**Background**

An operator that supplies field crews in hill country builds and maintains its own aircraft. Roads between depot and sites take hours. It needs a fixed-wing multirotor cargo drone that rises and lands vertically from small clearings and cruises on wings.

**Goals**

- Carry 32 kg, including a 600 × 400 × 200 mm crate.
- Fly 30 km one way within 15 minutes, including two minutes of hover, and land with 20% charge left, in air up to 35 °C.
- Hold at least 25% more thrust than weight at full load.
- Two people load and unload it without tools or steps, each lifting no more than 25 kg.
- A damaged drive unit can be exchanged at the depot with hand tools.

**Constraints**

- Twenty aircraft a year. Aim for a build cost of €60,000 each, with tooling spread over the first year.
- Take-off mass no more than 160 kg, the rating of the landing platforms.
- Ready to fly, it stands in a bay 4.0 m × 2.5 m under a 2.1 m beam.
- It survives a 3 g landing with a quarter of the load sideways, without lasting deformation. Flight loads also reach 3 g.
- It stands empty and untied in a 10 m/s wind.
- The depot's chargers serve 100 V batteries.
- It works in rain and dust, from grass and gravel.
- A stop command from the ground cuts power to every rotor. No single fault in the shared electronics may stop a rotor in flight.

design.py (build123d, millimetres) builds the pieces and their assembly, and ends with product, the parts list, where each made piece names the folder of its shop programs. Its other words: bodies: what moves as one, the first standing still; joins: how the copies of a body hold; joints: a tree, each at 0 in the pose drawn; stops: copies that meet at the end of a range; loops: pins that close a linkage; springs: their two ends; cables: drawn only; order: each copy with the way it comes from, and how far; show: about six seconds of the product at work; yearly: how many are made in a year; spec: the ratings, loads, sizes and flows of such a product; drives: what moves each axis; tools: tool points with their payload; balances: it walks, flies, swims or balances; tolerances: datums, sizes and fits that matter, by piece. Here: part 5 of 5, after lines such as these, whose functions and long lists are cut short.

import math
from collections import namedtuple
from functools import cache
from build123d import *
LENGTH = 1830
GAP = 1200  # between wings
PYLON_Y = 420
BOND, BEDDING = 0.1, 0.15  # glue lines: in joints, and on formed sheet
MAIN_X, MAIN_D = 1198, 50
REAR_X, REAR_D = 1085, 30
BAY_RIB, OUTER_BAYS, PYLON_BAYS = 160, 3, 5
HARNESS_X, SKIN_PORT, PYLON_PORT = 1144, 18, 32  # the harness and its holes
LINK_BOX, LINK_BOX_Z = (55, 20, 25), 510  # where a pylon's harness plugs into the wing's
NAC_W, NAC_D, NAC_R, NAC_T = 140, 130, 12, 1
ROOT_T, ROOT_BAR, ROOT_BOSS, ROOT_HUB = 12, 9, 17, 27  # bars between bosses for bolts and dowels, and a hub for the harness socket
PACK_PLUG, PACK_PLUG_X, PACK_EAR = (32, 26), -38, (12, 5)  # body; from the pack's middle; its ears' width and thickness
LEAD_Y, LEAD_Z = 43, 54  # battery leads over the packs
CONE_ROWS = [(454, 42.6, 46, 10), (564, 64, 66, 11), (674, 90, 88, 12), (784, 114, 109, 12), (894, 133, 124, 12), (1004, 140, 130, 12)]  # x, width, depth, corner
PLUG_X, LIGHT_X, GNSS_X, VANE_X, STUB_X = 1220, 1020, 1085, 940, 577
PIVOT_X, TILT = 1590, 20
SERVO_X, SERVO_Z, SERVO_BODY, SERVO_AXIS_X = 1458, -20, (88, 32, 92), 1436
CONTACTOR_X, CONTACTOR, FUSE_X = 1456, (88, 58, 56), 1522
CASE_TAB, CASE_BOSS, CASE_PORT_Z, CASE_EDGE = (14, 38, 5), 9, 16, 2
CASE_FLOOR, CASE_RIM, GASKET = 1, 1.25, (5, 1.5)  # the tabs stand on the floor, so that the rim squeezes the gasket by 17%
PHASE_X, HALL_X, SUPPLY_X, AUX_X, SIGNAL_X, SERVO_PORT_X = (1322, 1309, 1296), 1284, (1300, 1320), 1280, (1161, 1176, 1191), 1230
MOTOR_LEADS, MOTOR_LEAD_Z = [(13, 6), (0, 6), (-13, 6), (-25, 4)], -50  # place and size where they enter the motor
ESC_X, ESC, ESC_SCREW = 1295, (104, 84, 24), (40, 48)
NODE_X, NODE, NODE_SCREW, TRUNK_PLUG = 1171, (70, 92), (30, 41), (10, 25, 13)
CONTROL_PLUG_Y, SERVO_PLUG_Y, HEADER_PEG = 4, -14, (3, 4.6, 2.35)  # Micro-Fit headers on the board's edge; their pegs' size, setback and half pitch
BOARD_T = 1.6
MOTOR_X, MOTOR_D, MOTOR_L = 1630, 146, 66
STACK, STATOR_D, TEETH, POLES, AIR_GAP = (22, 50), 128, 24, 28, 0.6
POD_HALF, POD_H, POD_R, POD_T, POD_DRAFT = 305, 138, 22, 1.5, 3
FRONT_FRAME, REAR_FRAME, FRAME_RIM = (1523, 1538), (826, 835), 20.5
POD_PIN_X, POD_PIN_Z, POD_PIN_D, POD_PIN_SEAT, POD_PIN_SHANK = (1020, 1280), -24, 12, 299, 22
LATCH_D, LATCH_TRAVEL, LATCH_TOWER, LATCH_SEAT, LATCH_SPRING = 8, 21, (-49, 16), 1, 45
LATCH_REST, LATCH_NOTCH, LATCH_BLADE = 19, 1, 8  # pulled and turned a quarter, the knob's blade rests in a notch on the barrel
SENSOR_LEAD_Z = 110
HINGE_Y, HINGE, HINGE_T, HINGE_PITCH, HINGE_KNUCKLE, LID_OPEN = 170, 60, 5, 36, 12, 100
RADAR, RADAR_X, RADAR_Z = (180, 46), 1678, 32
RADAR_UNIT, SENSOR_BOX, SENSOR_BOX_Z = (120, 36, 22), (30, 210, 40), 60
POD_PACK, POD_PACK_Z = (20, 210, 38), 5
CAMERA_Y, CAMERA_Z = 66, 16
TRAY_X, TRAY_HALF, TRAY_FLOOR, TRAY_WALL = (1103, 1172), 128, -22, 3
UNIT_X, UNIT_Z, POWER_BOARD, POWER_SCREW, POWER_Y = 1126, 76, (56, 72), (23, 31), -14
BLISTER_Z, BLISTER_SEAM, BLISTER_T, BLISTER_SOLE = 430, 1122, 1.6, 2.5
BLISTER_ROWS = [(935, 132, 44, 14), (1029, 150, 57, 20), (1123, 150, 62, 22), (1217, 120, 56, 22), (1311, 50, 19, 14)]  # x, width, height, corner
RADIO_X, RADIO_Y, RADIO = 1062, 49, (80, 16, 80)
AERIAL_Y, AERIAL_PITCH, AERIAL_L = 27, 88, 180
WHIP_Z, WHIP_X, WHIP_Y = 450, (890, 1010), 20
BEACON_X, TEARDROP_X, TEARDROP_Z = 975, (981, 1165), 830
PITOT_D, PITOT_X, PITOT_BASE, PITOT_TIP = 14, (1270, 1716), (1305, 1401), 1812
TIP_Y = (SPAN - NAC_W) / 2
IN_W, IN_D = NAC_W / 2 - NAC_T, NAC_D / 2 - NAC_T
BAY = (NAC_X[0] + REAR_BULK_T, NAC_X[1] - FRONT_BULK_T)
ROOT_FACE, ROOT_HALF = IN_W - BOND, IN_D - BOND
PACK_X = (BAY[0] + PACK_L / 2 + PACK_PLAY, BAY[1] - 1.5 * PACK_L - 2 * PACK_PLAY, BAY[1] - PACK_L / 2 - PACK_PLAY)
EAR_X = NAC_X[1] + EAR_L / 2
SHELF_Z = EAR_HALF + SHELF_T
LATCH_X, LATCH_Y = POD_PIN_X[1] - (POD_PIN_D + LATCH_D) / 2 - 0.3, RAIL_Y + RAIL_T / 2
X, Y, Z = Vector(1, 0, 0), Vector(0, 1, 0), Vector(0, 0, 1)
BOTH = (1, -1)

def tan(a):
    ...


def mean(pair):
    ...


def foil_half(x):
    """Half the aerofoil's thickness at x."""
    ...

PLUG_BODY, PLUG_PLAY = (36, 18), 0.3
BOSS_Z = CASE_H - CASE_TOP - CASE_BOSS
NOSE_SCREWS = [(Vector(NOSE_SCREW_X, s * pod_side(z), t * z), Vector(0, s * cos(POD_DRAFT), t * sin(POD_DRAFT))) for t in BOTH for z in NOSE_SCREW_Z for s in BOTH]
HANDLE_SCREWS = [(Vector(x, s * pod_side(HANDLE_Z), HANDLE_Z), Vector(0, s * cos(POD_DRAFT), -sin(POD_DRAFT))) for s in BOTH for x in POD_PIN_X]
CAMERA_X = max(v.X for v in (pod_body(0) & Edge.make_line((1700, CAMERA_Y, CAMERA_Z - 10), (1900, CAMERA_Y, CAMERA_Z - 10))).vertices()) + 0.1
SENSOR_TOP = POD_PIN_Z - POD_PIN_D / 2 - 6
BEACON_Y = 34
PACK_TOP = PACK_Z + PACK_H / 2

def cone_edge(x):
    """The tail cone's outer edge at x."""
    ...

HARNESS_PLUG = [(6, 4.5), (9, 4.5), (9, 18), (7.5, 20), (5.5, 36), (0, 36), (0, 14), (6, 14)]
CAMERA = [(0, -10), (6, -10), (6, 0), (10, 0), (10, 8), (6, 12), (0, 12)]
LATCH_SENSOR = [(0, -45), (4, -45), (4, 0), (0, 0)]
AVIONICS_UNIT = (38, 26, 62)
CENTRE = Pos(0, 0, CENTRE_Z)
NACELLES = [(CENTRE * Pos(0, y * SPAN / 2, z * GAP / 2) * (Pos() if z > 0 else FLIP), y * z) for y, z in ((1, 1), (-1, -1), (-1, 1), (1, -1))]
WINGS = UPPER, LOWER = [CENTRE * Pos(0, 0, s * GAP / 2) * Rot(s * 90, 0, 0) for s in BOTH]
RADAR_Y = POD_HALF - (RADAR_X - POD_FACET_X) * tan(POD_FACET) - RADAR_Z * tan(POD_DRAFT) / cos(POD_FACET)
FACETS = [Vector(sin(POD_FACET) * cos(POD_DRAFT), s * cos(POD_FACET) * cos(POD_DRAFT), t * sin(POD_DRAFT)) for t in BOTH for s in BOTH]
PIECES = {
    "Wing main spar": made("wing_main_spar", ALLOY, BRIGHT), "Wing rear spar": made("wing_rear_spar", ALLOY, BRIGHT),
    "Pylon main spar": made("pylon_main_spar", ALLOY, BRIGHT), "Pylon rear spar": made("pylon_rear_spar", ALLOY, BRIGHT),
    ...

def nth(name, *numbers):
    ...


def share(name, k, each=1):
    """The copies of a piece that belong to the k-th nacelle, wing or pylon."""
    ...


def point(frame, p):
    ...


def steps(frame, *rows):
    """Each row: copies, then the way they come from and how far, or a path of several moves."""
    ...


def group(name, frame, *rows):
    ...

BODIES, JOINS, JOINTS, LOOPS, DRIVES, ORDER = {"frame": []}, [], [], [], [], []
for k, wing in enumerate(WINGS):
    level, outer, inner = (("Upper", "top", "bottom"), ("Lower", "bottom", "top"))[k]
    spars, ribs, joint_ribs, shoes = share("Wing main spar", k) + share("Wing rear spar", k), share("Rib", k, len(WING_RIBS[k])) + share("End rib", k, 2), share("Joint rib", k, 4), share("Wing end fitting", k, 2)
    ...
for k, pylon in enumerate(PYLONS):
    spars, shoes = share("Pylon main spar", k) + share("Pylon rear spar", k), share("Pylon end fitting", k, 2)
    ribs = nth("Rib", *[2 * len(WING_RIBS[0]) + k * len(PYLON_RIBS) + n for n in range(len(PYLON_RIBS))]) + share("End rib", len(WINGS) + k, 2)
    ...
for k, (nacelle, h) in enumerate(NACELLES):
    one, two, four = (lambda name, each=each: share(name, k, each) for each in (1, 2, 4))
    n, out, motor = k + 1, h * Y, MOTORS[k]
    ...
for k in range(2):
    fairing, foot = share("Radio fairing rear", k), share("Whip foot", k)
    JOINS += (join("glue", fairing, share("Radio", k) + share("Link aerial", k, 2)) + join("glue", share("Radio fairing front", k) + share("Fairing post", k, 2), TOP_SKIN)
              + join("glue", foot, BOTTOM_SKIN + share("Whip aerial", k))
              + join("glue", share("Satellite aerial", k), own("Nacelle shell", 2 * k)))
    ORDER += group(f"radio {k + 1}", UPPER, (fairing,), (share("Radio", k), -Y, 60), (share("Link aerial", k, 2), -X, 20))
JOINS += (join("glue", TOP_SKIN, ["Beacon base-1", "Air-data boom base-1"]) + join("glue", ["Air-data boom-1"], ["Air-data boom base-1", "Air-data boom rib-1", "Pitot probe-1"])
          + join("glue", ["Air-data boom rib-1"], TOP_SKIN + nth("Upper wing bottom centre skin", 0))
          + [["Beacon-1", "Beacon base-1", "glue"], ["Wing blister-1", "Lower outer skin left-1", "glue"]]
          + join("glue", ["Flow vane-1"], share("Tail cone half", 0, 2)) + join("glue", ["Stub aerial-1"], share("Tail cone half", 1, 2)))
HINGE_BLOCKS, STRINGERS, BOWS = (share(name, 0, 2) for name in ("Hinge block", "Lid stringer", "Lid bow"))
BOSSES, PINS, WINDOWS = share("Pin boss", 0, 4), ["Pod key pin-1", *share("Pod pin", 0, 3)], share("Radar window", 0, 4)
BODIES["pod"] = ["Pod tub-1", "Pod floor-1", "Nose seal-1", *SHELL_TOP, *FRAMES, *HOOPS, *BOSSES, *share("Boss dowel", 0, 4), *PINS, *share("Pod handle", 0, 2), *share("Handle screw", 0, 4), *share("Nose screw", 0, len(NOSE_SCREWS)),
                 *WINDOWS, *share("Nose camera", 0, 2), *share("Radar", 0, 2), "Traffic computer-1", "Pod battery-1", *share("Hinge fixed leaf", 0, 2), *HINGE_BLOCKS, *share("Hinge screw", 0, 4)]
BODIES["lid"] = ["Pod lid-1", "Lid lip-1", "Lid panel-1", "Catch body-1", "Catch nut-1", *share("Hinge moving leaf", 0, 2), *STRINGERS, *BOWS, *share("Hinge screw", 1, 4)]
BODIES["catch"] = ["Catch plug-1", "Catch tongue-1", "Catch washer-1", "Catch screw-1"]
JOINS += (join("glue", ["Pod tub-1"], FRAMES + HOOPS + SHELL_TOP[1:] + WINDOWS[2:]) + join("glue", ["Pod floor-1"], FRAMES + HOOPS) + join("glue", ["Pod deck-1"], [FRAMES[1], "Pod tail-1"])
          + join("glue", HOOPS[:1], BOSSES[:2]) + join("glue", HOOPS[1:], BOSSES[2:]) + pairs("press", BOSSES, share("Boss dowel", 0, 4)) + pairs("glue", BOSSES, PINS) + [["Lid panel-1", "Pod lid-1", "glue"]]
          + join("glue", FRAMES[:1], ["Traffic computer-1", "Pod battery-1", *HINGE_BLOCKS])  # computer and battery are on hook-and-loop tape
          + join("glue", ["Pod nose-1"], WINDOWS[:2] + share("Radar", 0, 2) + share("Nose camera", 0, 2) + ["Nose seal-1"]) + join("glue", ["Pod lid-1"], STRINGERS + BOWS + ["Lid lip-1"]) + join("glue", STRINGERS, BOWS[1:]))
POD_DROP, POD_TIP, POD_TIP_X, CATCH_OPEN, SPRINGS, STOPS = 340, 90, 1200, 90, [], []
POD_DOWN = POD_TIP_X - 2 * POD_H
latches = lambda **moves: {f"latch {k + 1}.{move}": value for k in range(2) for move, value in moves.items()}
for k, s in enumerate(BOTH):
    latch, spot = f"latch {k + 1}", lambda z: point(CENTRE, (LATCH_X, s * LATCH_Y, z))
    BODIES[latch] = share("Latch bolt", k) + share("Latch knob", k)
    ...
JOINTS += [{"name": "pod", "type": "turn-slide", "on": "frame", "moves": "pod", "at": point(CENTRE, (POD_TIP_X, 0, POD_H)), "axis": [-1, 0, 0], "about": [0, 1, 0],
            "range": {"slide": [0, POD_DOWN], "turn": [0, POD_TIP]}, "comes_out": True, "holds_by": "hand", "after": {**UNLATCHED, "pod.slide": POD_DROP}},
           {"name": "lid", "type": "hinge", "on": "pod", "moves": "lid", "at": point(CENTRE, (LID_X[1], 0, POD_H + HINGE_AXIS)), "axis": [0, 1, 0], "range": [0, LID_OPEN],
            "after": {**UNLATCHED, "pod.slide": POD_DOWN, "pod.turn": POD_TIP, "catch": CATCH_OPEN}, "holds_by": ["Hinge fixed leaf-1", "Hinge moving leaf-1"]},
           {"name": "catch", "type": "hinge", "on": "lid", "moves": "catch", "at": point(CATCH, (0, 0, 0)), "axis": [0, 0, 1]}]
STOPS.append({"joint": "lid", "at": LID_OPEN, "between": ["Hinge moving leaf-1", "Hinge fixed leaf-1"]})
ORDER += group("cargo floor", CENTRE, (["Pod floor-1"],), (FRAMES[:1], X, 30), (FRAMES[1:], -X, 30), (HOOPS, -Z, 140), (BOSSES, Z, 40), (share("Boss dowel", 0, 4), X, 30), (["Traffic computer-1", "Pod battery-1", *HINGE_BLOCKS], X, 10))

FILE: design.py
ORDER += group("nose", CENTRE, (["Pod nose-1"],), (["Nose seal-1"], -X, 20), (share("Radar", 0, 2), -Z, 150), (share("Nose camera", 0, 2), X, 30), *[([window], n, 10) for window, n in zip(WINDOWS[:2], FACETS)])
ORDER += group("lid", CENTRE, (["Pod lid-1"],), (STRINGERS, -Z, 150), (BOWS, -Z, 150), (["Lid panel-1"], Z, 10), (["Lid lip-1"], Z, 160), (["Catch body-1", "Catch plug-1"], Z, 40), (["Catch nut-1"], -Z, 150),
               (["Catch tongue-1"], -Z, 150), (["Catch washer-1"], -Z, 150), (["Catch screw-1"], -Z, 150))
ORDER += group("pod", CENTRE, (["Pod tub-1"],), *[([window], n, 10) for window, n in zip(WINDOWS[2:], FACETS[2:])], (["@cargo floor"], Z, 160), (PINS[::2], Y, 40), (PINS[1::2], -Y, 40),
               *[step for k, (_, n) in enumerate(HANDLE_SCREWS[::2]) for step in ((share("Pod handle", k), n, 20), (share("Handle screw", k, 2), n, 30))],
               (["Pod deck-1"], Z, 160), (["Pod tail-1"], Z, 100), (["@lid"], [X * 8, Z * 160]), (["@nose"], Z, 160), *[(share("Nose screw", k), n, 20) for k, (_, n) in enumerate(NOSE_SCREWS)],
               *[(share("Hinge fixed leaf", k) + share("Hinge moving leaf", k), Z, 20) for k in range(2)], (share("Hinge screw", 0, 8), Z, 30))

# ---------------------------------------------------------------- final assembly
TIP_SCREWS = [share("Nacelle screw", k, 4) for k in (1, 3, 0, 2)]
ORDER += steps(Pos(), (["@wing 2"],), (["@pylon 1"], Z, 60), (["@pylon 2"], Z, 60), (share("Pylon screw", 1, 4) + share("Pylon screw", 2, 4), Z, 100),
               (["@wing 1"], Z, 60), (share("Pylon screw", 0, 4) + share("Pylon screw", 3, 4), -Z, 100))
for k, (nacelle, h) in enumerate(NACELLES):
    ORDER += steps(nacelle, ([f"@nacelle {k + 1}"], h * Y, 60), (TIP_SCREWS[k], -h * Y, 60))
ORDER += steps(Pos(), (share("Fairing post", 0, 4), Z, 20), (["@radio 1"], Z, 60), (["@radio 2"], Z, 60), (share("Fairing screw", 0, 4), Z, 40),
               ([*share("Radio fairing front", 0, 2), "Beacon base-1", "Wing blister-1", "Flow vane-1", *share("Satellite aerial", 0, 2)], Z, 60), (["Beacon-1"], Z, 20),
               (["Air-data boom base-1"], X, 60), (["Air-data boom-1"], X, 150), (["Pitot probe-1"], X, 30), (["Stub aerial-1", *share("Whip foot", 0, 2)], -Z, 40), (share("Whip aerial", 0, 2), -X, 20),
               (["@pod"], -X, 1000), (["@latch 1"], Z, 70), (["@latch 2"], Z, 70),
               ([*share("Propeller right", 0, 2), *share("Propeller left", 0, 2)], X, 40), (share("Clamp plate", 0, 4), X, 20), (share("Propeller screw", 0, 16), X, 60),
               (share("Spinner", 0, 4), X, 30), (share("Spinner screw", 0, 4), X, 100), (nth("Arming plug", 0, 2), Z, 20), (nth("Arming plug", 1, 3), -Z, 20))


def cable(d, colour, frame, knots, bend=3.2, end_on="frame", first_moving=99):
    """Straight runs between knots, with a bend of so many diameters at each."""
    knots = [Vector(point(frame, k)) for k in knots]
    runs = [(b - a).normalized() for a, b in zip(knots, knots[1:])]
    spots = [(0, knots[0], runs[0])]
    for n, (before, after) in enumerate(zip(runs, runs[1:]), 1):
        reach = bend * d * tan(before.get_angle(after) / 2)
        spots += [(n, knots[n] - before * reach, before), (n, knots[n] + after * reach, after)]
    spots.append((len(runs), knots[-1], runs[-1]))
    return {"d": d, "finish": f"{colour} rubber", "through": [[end_on if n >= first_moving else "frame", [round(v, 2) for v in p], [round(v, 3) for v in t]] for n, p, t in spots]}


CABLES = []
CASE_Y = NAC_W / 2 + CASE_FLOOR
PORT_Y, ESC_SIDE, LINK_Z = CASE_Y + CASE_PORT_Z, ESC[1] / 2, PACK_TOP + 5
PLUGS, PLUG_END, PLUG_SIDE = [x + PACK_PLUG_X for x in PACK_X], PACK_PLUG[0] / 2, PACK_PLUG[1] / 2
BOARD_Y, FUSE_Z, STUD_Z, COIL_X = CASE_Y + BOSS_Z - BOARD_T, SHELF_Z + 16, SHELF_Z + CONTACTOR[2] - 14, MOTOR_X + STACK[0] - 5
PLUG_ROW, CROSS_Y, BOARD_EDGE = 24, CASE_Y + 6, NODE_X + NODE[0] / 2
STUD_X, LOOP_Z = (CONTACTOR_X - CONTACTOR[0] / 2 - 4, CONTACTOR_X + CONTACTOR[0] / 2 + 8), -174
for k, (nacelle, h) in enumerate(NACELLES):
    lead = lambda d, colour, *knots, **more: CABLES.append(cable(d, colour, nacelle, [(x, h * y, z) for x, y, z in knots], **more))
    across = lambda x: [(x, BOARD_Y, -PLUG_ROW), (x, CROSS_Y, -14), (x, CROSS_Y, 26)]  # one board serves both hands
    from_board = lambda x: ([(x, BOARD_Y, PLUG_ROW)] if h > 0 else across(x)) + [(x, PORT_Y, 44), (x, PORT_Y, 78)]
    lead(8, "black", (PLUGS[0] + 11, PLUG_SIDE, LINK_Z), (PLUGS[0] + 11, LEAD_Y, LINK_Z), (BAY[1] - 40, LEAD_Y, LEAD_Z), (1418, LEAD_Y, LEAD_Z), (1418, 76, 94),
         (SUPPLY_X[1], PORT_Y, 90), (SUPPLY_X[1], PORT_Y, ESC_SIDE))
    for ends in ((PLUGS[0] + PLUG_END, PLUGS[1] - PLUG_END), (PLUGS[1] + PLUG_END, PLUG_X - PLUG_BODY[0] / 2), (PLUG_X + PLUG_BODY[0] / 2, PLUGS[2] - PLUG_END)):
        lead(8, "red", *[(x, 0, LINK_Z) for x in ends])
    lead(8, "red", (PLUGS[2] + 11, -PLUG_SIDE, LINK_Z), (PLUGS[2] + 11, -LEAD_Y, LEAD_Z), (1404, -LEAD_Y, LEAD_Z), (1462, -60, FUSE_Z), (FUSE_X - 3, -60, FUSE_Z), (FUSE_X - 3, -30, FUSE_Z))
    for colour, start, end in (("black", PLUG_X - 12, PLUGS[0] + 11), ("red", PLUG_X - 2, PLUGS[2] - 11)):  # charging leads
        lead(4, colour, (start, -PLUG_BODY[1] / 2, LINK_Z), (start, -LEAD_Y, LINK_Z), (end, -LEAD_Y, LINK_Z), (end, -PLUG_SIDE, LINK_Z))
    for x, z in zip(PLUGS, (0, 3, -3)):  # the cell monitors' leads
        lead(3, "grey", (x - 10, PLUG_SIDE, IN_D - 3), (x - 10, IN_W - 10, IN_D - 3), (x - 10, IN_W - 10, z), (HARNESS_X + math.copysign(4, x - HARNESS_X), NAC_W / 2 - 3, z))
    lead(3, "red", (FUSE_X - 6, 30, FUSE_Z + 9), (FUSE_X - 6, 42, FUSE_Z + 9), (AUX_X + 24, 42, FUSE_Z + 9), (AUX_X, PORT_Y - 22, 80), (AUX_X, PORT_Y, 80), (AUX_X, PORT_Y, ESC_SIDE))
    lead(8, "red", (FUSE_X - 3, 30, FUSE_Z), (FUSE_X - 3, 60, FUSE_Z), (1566, 60, STUD_Z), (1566, 0, STUD_Z), (STUD_X[1], 0, STUD_Z))
    lead(8, "red", (STUD_X[0], 6, STUD_Z), (STUD_X[0] - 4, 54, STUD_Z + 8), (SUPPLY_X[0], PORT_Y, 102), (SUPPLY_X[0], PORT_Y, ESC_SIDE))
    for x, (y, d) in zip((*PHASE_X, HALL_X), MOTOR_LEADS):
        lead(d, "black", (x, PORT_Y, -ESC_SIDE), (x, PORT_Y, -90), (1362, 84 + y * 0.7, LOOP_Z), (1510, 25 + y * 0.7, LOOP_Z + 58), (1598, y, MOTOR_LEAD_Z), (COIL_X, y, MOTOR_LEAD_Z),
             bend=34 / d, end_on=f"cradle {k + 1}", first_moving=4)
    lead(4, "grey", (BOARD_EDGE, BOARD_Y - 4, SERVO_PLUG_Y * h), (SERVO_PORT_X, CROSS_Y + 2, SERVO_PLUG_Y * h), (SERVO_PORT_X, CROSS_Y + 2, -32), (SERVO_PORT_X, PORT_Y, -48), (SERVO_PORT_X, PORT_Y, -78),
         (SERVO_PORT_X + 30, CROSS_Y - 1, -72), (EAR_X + 8, CROSS_Y - 1, -72), (SERVO_X - 20, 20, -72), (SERVO_X - 20, 20, SERVO_Z - SERVO_BODY[1] / 2))  # beside the battery hatch
    lead(3, "black", *from_board(SIGNAL_X[2]), (1262, 40, 69), (1370, -42, 72), (CONTACTOR_X, -46, 80), (CONTACTOR_X, -CONTACTOR[1] / 2, 80))
    lead(3, "black", *from_board(SIGNAL_X[0]), (1130, 48, 68), (1050, 38, 68), (LIGHT_X + 12, 12, 70))
    if k % 2 == 0:
        lead(3, "black", *from_board(SIGNAL_X[1]), (1160, 36, 72), (GNSS_X + 38, 10, 69))
    if k == 0:
        lead(3, "black", (GNSS_X - 30, -16, 68), (1035, -34, 69), (990, -34, 68), (VANE_X + 6, -6, cone_edge(VANE_X) + 3))
    if k == 1:
        lead(3, "black", *from_board(SIGNAL_X[1]), (1150, 41, 72), (1030, 41, 72), *[(x, 8, d / 2 + 2.5) for x, _, d, _ in CONE_ROWS[4:1:-1]], (STUB_X + 8, 3, cone_edge(STUB_X) + 4))
    lead(6, "grey", (BOARD_EDGE, BOARD_Y - 4, CONTROL_PLUG_Y * h), (ESC_X - ESC[0] / 2, BOARD_Y - 4, CONTROL_PLUG_Y * h))
    lead(7, "grey", (HARNESS_X, BOARD_Y, 0), (HARNESS_X, NAC_W / 2 + TRUNK_PLUG[2], 0))  # the trunk plug's nose in the board's header
    lead(7, "grey", (HARNESS_X, NAC_W / 2 - 3, 0), (HARNESS_X, ROOT_T + 8 - ROOT_FACE, 0))

LANES, TRUNK_END = (1151, 1158, 1165), TIP_Y + NAC_W / 2 - ROOT_FACE - HARNESS_PLUG[4][1]
BOARD_TOP = POWER_Y + BOARD_T
# the trunk lies in waves, so that its plug can be drawn 70 out of the wing's tip
SLACK = [(HARNESS_X + (18, -32)[n % 2], 0, z) for n, z in enumerate(range(660, 1101, 55))] + [(HARNESS_X, 0, 1140)]

for wing in WINGS:
    for s in BOTH:
        lead = lambda d, colour, *knots: CABLES.append(cable(d, colour, wing, [(x, y, s * z) for x, y, z in knots]))
        from_tray = lambda x, y, z: [(x, BOARD_TOP + 1, z), (x, y, z + 22), (x, y, BAY_RIB + 30)]
        lead(7, "grey", *from_tray(LANES[1], 2, 24), (HARNESS_X + 14, 2, 560), *SLACK, (HARNESS_X, 0, TRUNK_END))
        lead(4, "black", (UNIT_X, BOARD_TOP + 1, 22), (UNIT_X, BOARD_TOP + 8, UNIT_Z - AVIONICS_UNIT[2] / 2))
        if wing is UPPER:
            lead(4, "black", *from_tray(LANES[0], 9, 6), (HARNESS_X + 4, 9, BLISTER_Z), (HARNESS_X, RADIO_Y - 3, BLISTER_Z), (RADIO_X + RADIO[0] / 2, RADIO_Y - 6, BLISTER_Z))
            for t in BOTH:
                lead(3, "black", (RADIO_X - RADIO[0] / 2, RADIO_Y - 10, BLISTER_Z + t * 30), (BLISTER_ROWS[0][0] + 35, AERIAL_Y, BLISTER_Z + t * AERIAL_PITCH / 2),
                     (BLISTER_ROWS[0][0] + 12, AERIAL_Y, BLISTER_Z + t * AERIAL_PITCH / 2))
        else:
            lead(3, "black", *from_tray(LANES[0], 9, 6), (REAR_X + 25, 19, 240), (REAR_X - 25, 18, 280), (WHIP_X[1] - 10, 0, 330), (WHIP_X[1] - 10, 0, WHIP_Z),
                 (WHIP_X[1] - 34, WHIP_Y + 2, WHIP_Z), (WHIP_X[0] + 12, WHIP_Y, WHIP_Z))
CABLES += [cable(3, "black", UPPER, [(UNIT_X + 8, BOARD_TOP, 0), (TRAY_X[0] + 16, 19, 0), (REAR_X - 20, 18, 0), (BEACON_X + 32, 0, 0), (BEACON_X + 12, BEACON_Y - 10, 0), (BEACON_X + 10, BEACON_Y, 0)]),
           cable(3, "black", UPPER, [(UNIT_X + 16, BOARD_TOP, 0), (LANES[1], 14, 0), (MAIN_X - 8, 29, 0), (MAIN_X + 25, 29, 0), (PITOT_X[0] - 16, 0, 0), (PITOT_X[1] - 20, 0, 0)])]
for s in BOTH:
    lead = lambda d, colour, *knots: CABLES.append(cable(d, colour, CENTRE, [(x, s * y, z) for x, y, z in knots]))
    to_pylon = lambda x, rise, y, t: [(x, 16, t * (GAP / 2 + BOARD_TOP + 1)), (x, 40, t * (GAP / 2 + rise)), (x, BAY_RIB + 30, t * (GAP / 2 + rise)), (x - 20, y, t * (GAP / 2 + rise))]
    to_box = lambda x, y, z: [(x, y, z), (x, PYLON_Y + foil_half(x) + BOND, z)]
    lead(6, "grey", *to_box(HARNESS_X - 3.5, PYLON_Y, LINK_BOX_Z)[::-1], *to_box(HARNESS_X - 3.5, PYLON_Y, -LINK_BOX_Z))
    for t in BOTH:
        lead(6, "grey", *to_pylon(LANES[2], -7, PYLON_Y + 4, t), *to_box(HARNESS_X + 3.5, PYLON_Y + 4, t * LINK_BOX_Z))
    lead(3, "black", (LATCH_X, LATCH_Y, SENSOR_TOP + LATCH_SENSOR[0][1]), (LATCH_X, LATCH_Y, -SENSOR_LEAD_Z), (HARNESS_X, LATCH_Y + 30, -SENSOR_LEAD_Z), (HARNESS_X, PYLON_Y + 12, -SENSOR_LEAD_Z),
         *to_box(HARNESS_X, PYLON_Y + 12, 6 - LINK_BOX_Z))
    lead(3, "black", *to_pylon(LANES[0], -7, PYLON_Y - 6, -1), *to_box(HARNESS_X + 4, PYLON_Y - 6, 6 - LINK_BOX_Z))
    box, radar = FRONT_FRAME[1] + SENSOR_BOX[0], Vector(RADAR_X, RADAR_Y, RADAR_Z) - FACETS[0] * (POD_T + RADAR_UNIT[2])
    for knots in ([(box, 20, -SENSOR_BOX_Z), (1690, 20, -SENSOR_BOX_Z), (CAMERA_X - 50, CAMERA_Y, CAMERA_Z), (CAMERA_X + CAMERA[0][1], CAMERA_Y, CAMERA_Z)],
                  [(box, 55, -SENSOR_BOX_Z), (box + 30, 55, -SENSOR_BOX_Z), radar - FACETS[0] * 40, radar]):
        CABLES.append(cable(4, "black", CENTRE, [(x, s * y, z) for x, y, z in knots], end_on="pod", first_moving=0))
CABLES.append(cable(4, "red", CENTRE, [(FRONT_FRAME[1] + POD_PACK[0] / 2, 0, z) for z in (-POD_PACK_Z - POD_PACK[2] / 2, SENSOR_BOX[2] / 2 - SENSOR_BOX_Z)], end_on="pod", first_moving=0))

tilts = lambda far, near: {f"tilt {k + 1}": far if nacelle.position.Y > 0 else near for k, (nacelle, _) in enumerate(NACELLES)}
turns = lambda angle: {f"propeller {k + 1}": angle for k in range(4)}

product = {
    "name": "Tail-sitting biplane quadrotor cargo drone",
    "yearly": 20,
    "pieces": PIECES,
    "bodies": BODIES,
    "joins": JOINS,
    "joints": JOINTS,
    "loops": LOOPS,
    "stops": STOPS,
    "springs": SPRINGS,
    "tolerances": {"together": [["Cradle", "Tilt shaft"]]},
    "drives": DRIVES,
    "tools": [{"on": "Pod floor-1", "at": point(CENTRE, (mean(POD_PIN_X), 0, 0)), "payload_kg": 32}],
    "balances": True,
    # Traction, one in each nacelle, floating from the frame: three 8S packs in series, 88.8 V (100.8 V full), 103 A in hover, 195 A peak, on 8 mm leads and 200 A plugs:
    #   packs, with the arming plug between the second and third > 175 A fuse > contactor > motor controller > three 6 mm phases and a 4 mm Hall and thermistor lead > stator.
    #   The packs give off 380 W in hover; the propeller's wash drives 13 l/s past them, which holds them under 30 K above the air.
    # Charging, with the packs in place: the charger's plug takes the arming plug's place, bridges it, and reaches both ends of the string by two 4 mm leads, 20 A.
    # Cell monitors: pack plug > 3 mm lead > trunk plug > nacelle board (5 V and SMBus), which reports each cell's voltage and each pack's temperature on both buses.
    # Start: the fuse's 5 A tap, ahead of the contactor > 3 mm lead > the controller's auxiliary input, which precharges it and gives 24 V with the contactor open.
    # 24 V, 1 A from each motor controller, backed by its other output through a diode > nacelle board > contactor coil, and a switching regulator, 5 V 0.1 A, for the logic; nothing else.
    # 24 V, 10 A from each motor controller, 6.5 A at most drawn > nacelle board, one fuse a branch > tilt servo (5 A; 4 A peak, encoder on the same lead); position light (0.5 A);
    #   satellite aerial, flow vane or stub aerial (0.5 A); the 7 mm trunk (3 A on two poles), which also has two RS-485 buses and two stop lines, to the wing's power board.
    # Power board, one in each wing: two nacelle feeds through diodes > 2.5 A fuse > converter > 24 V, 3 A, one fuse a branch > flight computer; radios, beacon and pitot probe (upper wing);
    #   whip aerials and latch sensors (lower wing). A 6 mm link through each pylon, plugged in a link box at either end, carries one bus and one stop line between the wings.
    # Pod: its own 12 V battery, 3 A > traffic computer > both radars and both cameras; it reports by radio.
    # Stop: each contactor is closed by its nacelle board and then holds itself in from that nacelle's own supply, whatever becomes of the wings' avionics or of the board's logic.
    #   On the ground station's command each radio raises its own stop line, and both lines together open all four contactors; either flight computer can also pass on the ground's coded stop by bus, from the command or the telemetry radios, and each nacelle board checks the code itself.
    #   That cuts the rotors; pulling an arming plug cuts that nacelle's servo too. The flight computer arms only while both latch sensors report shut. No brakes, no fans.
    "cables": CABLES,
    "order": ORDER,
    "show": [{"move": {**turns(720), **tilts(-TILT, -TILT)}, "seconds": 0.8}, {"move": {**turns(1440), **tilts(TILT, -TILT)}, "seconds": 0.8},
             {"move": {**turns(2160), **tilts(-TILT, TILT)}, "seconds": 0.8}, {"move": {**turns(2880), **tilts(0, 0)}, "seconds": 0.8},
             {"move": latches(slide=LATCH_TRAVEL), "seconds": 0.3}, {"move": latches(turn=90), "seconds": 0.3}, {"move": latches(slide=LATCH_REST), "seconds": 0.1},
             {"move": {"pod.slide": POD_DROP}, "seconds": 0.5}, {"move": {"pod.turn": POD_TIP}, "seconds": 0.7}, {"move": {"pod.slide": POD_DOWN}, "seconds": 0.5},
             {"move": {"catch": CATCH_OPEN}, "seconds": 0.2}, {"move": {"lid": LID_OPEN}, "seconds": 0.7}],
    "spec": {"size": [LENGTH, None, None], "grams": 108000, "volts": 100},  # 140 kg at take-off less 32 kg of cargo: an estimate
}
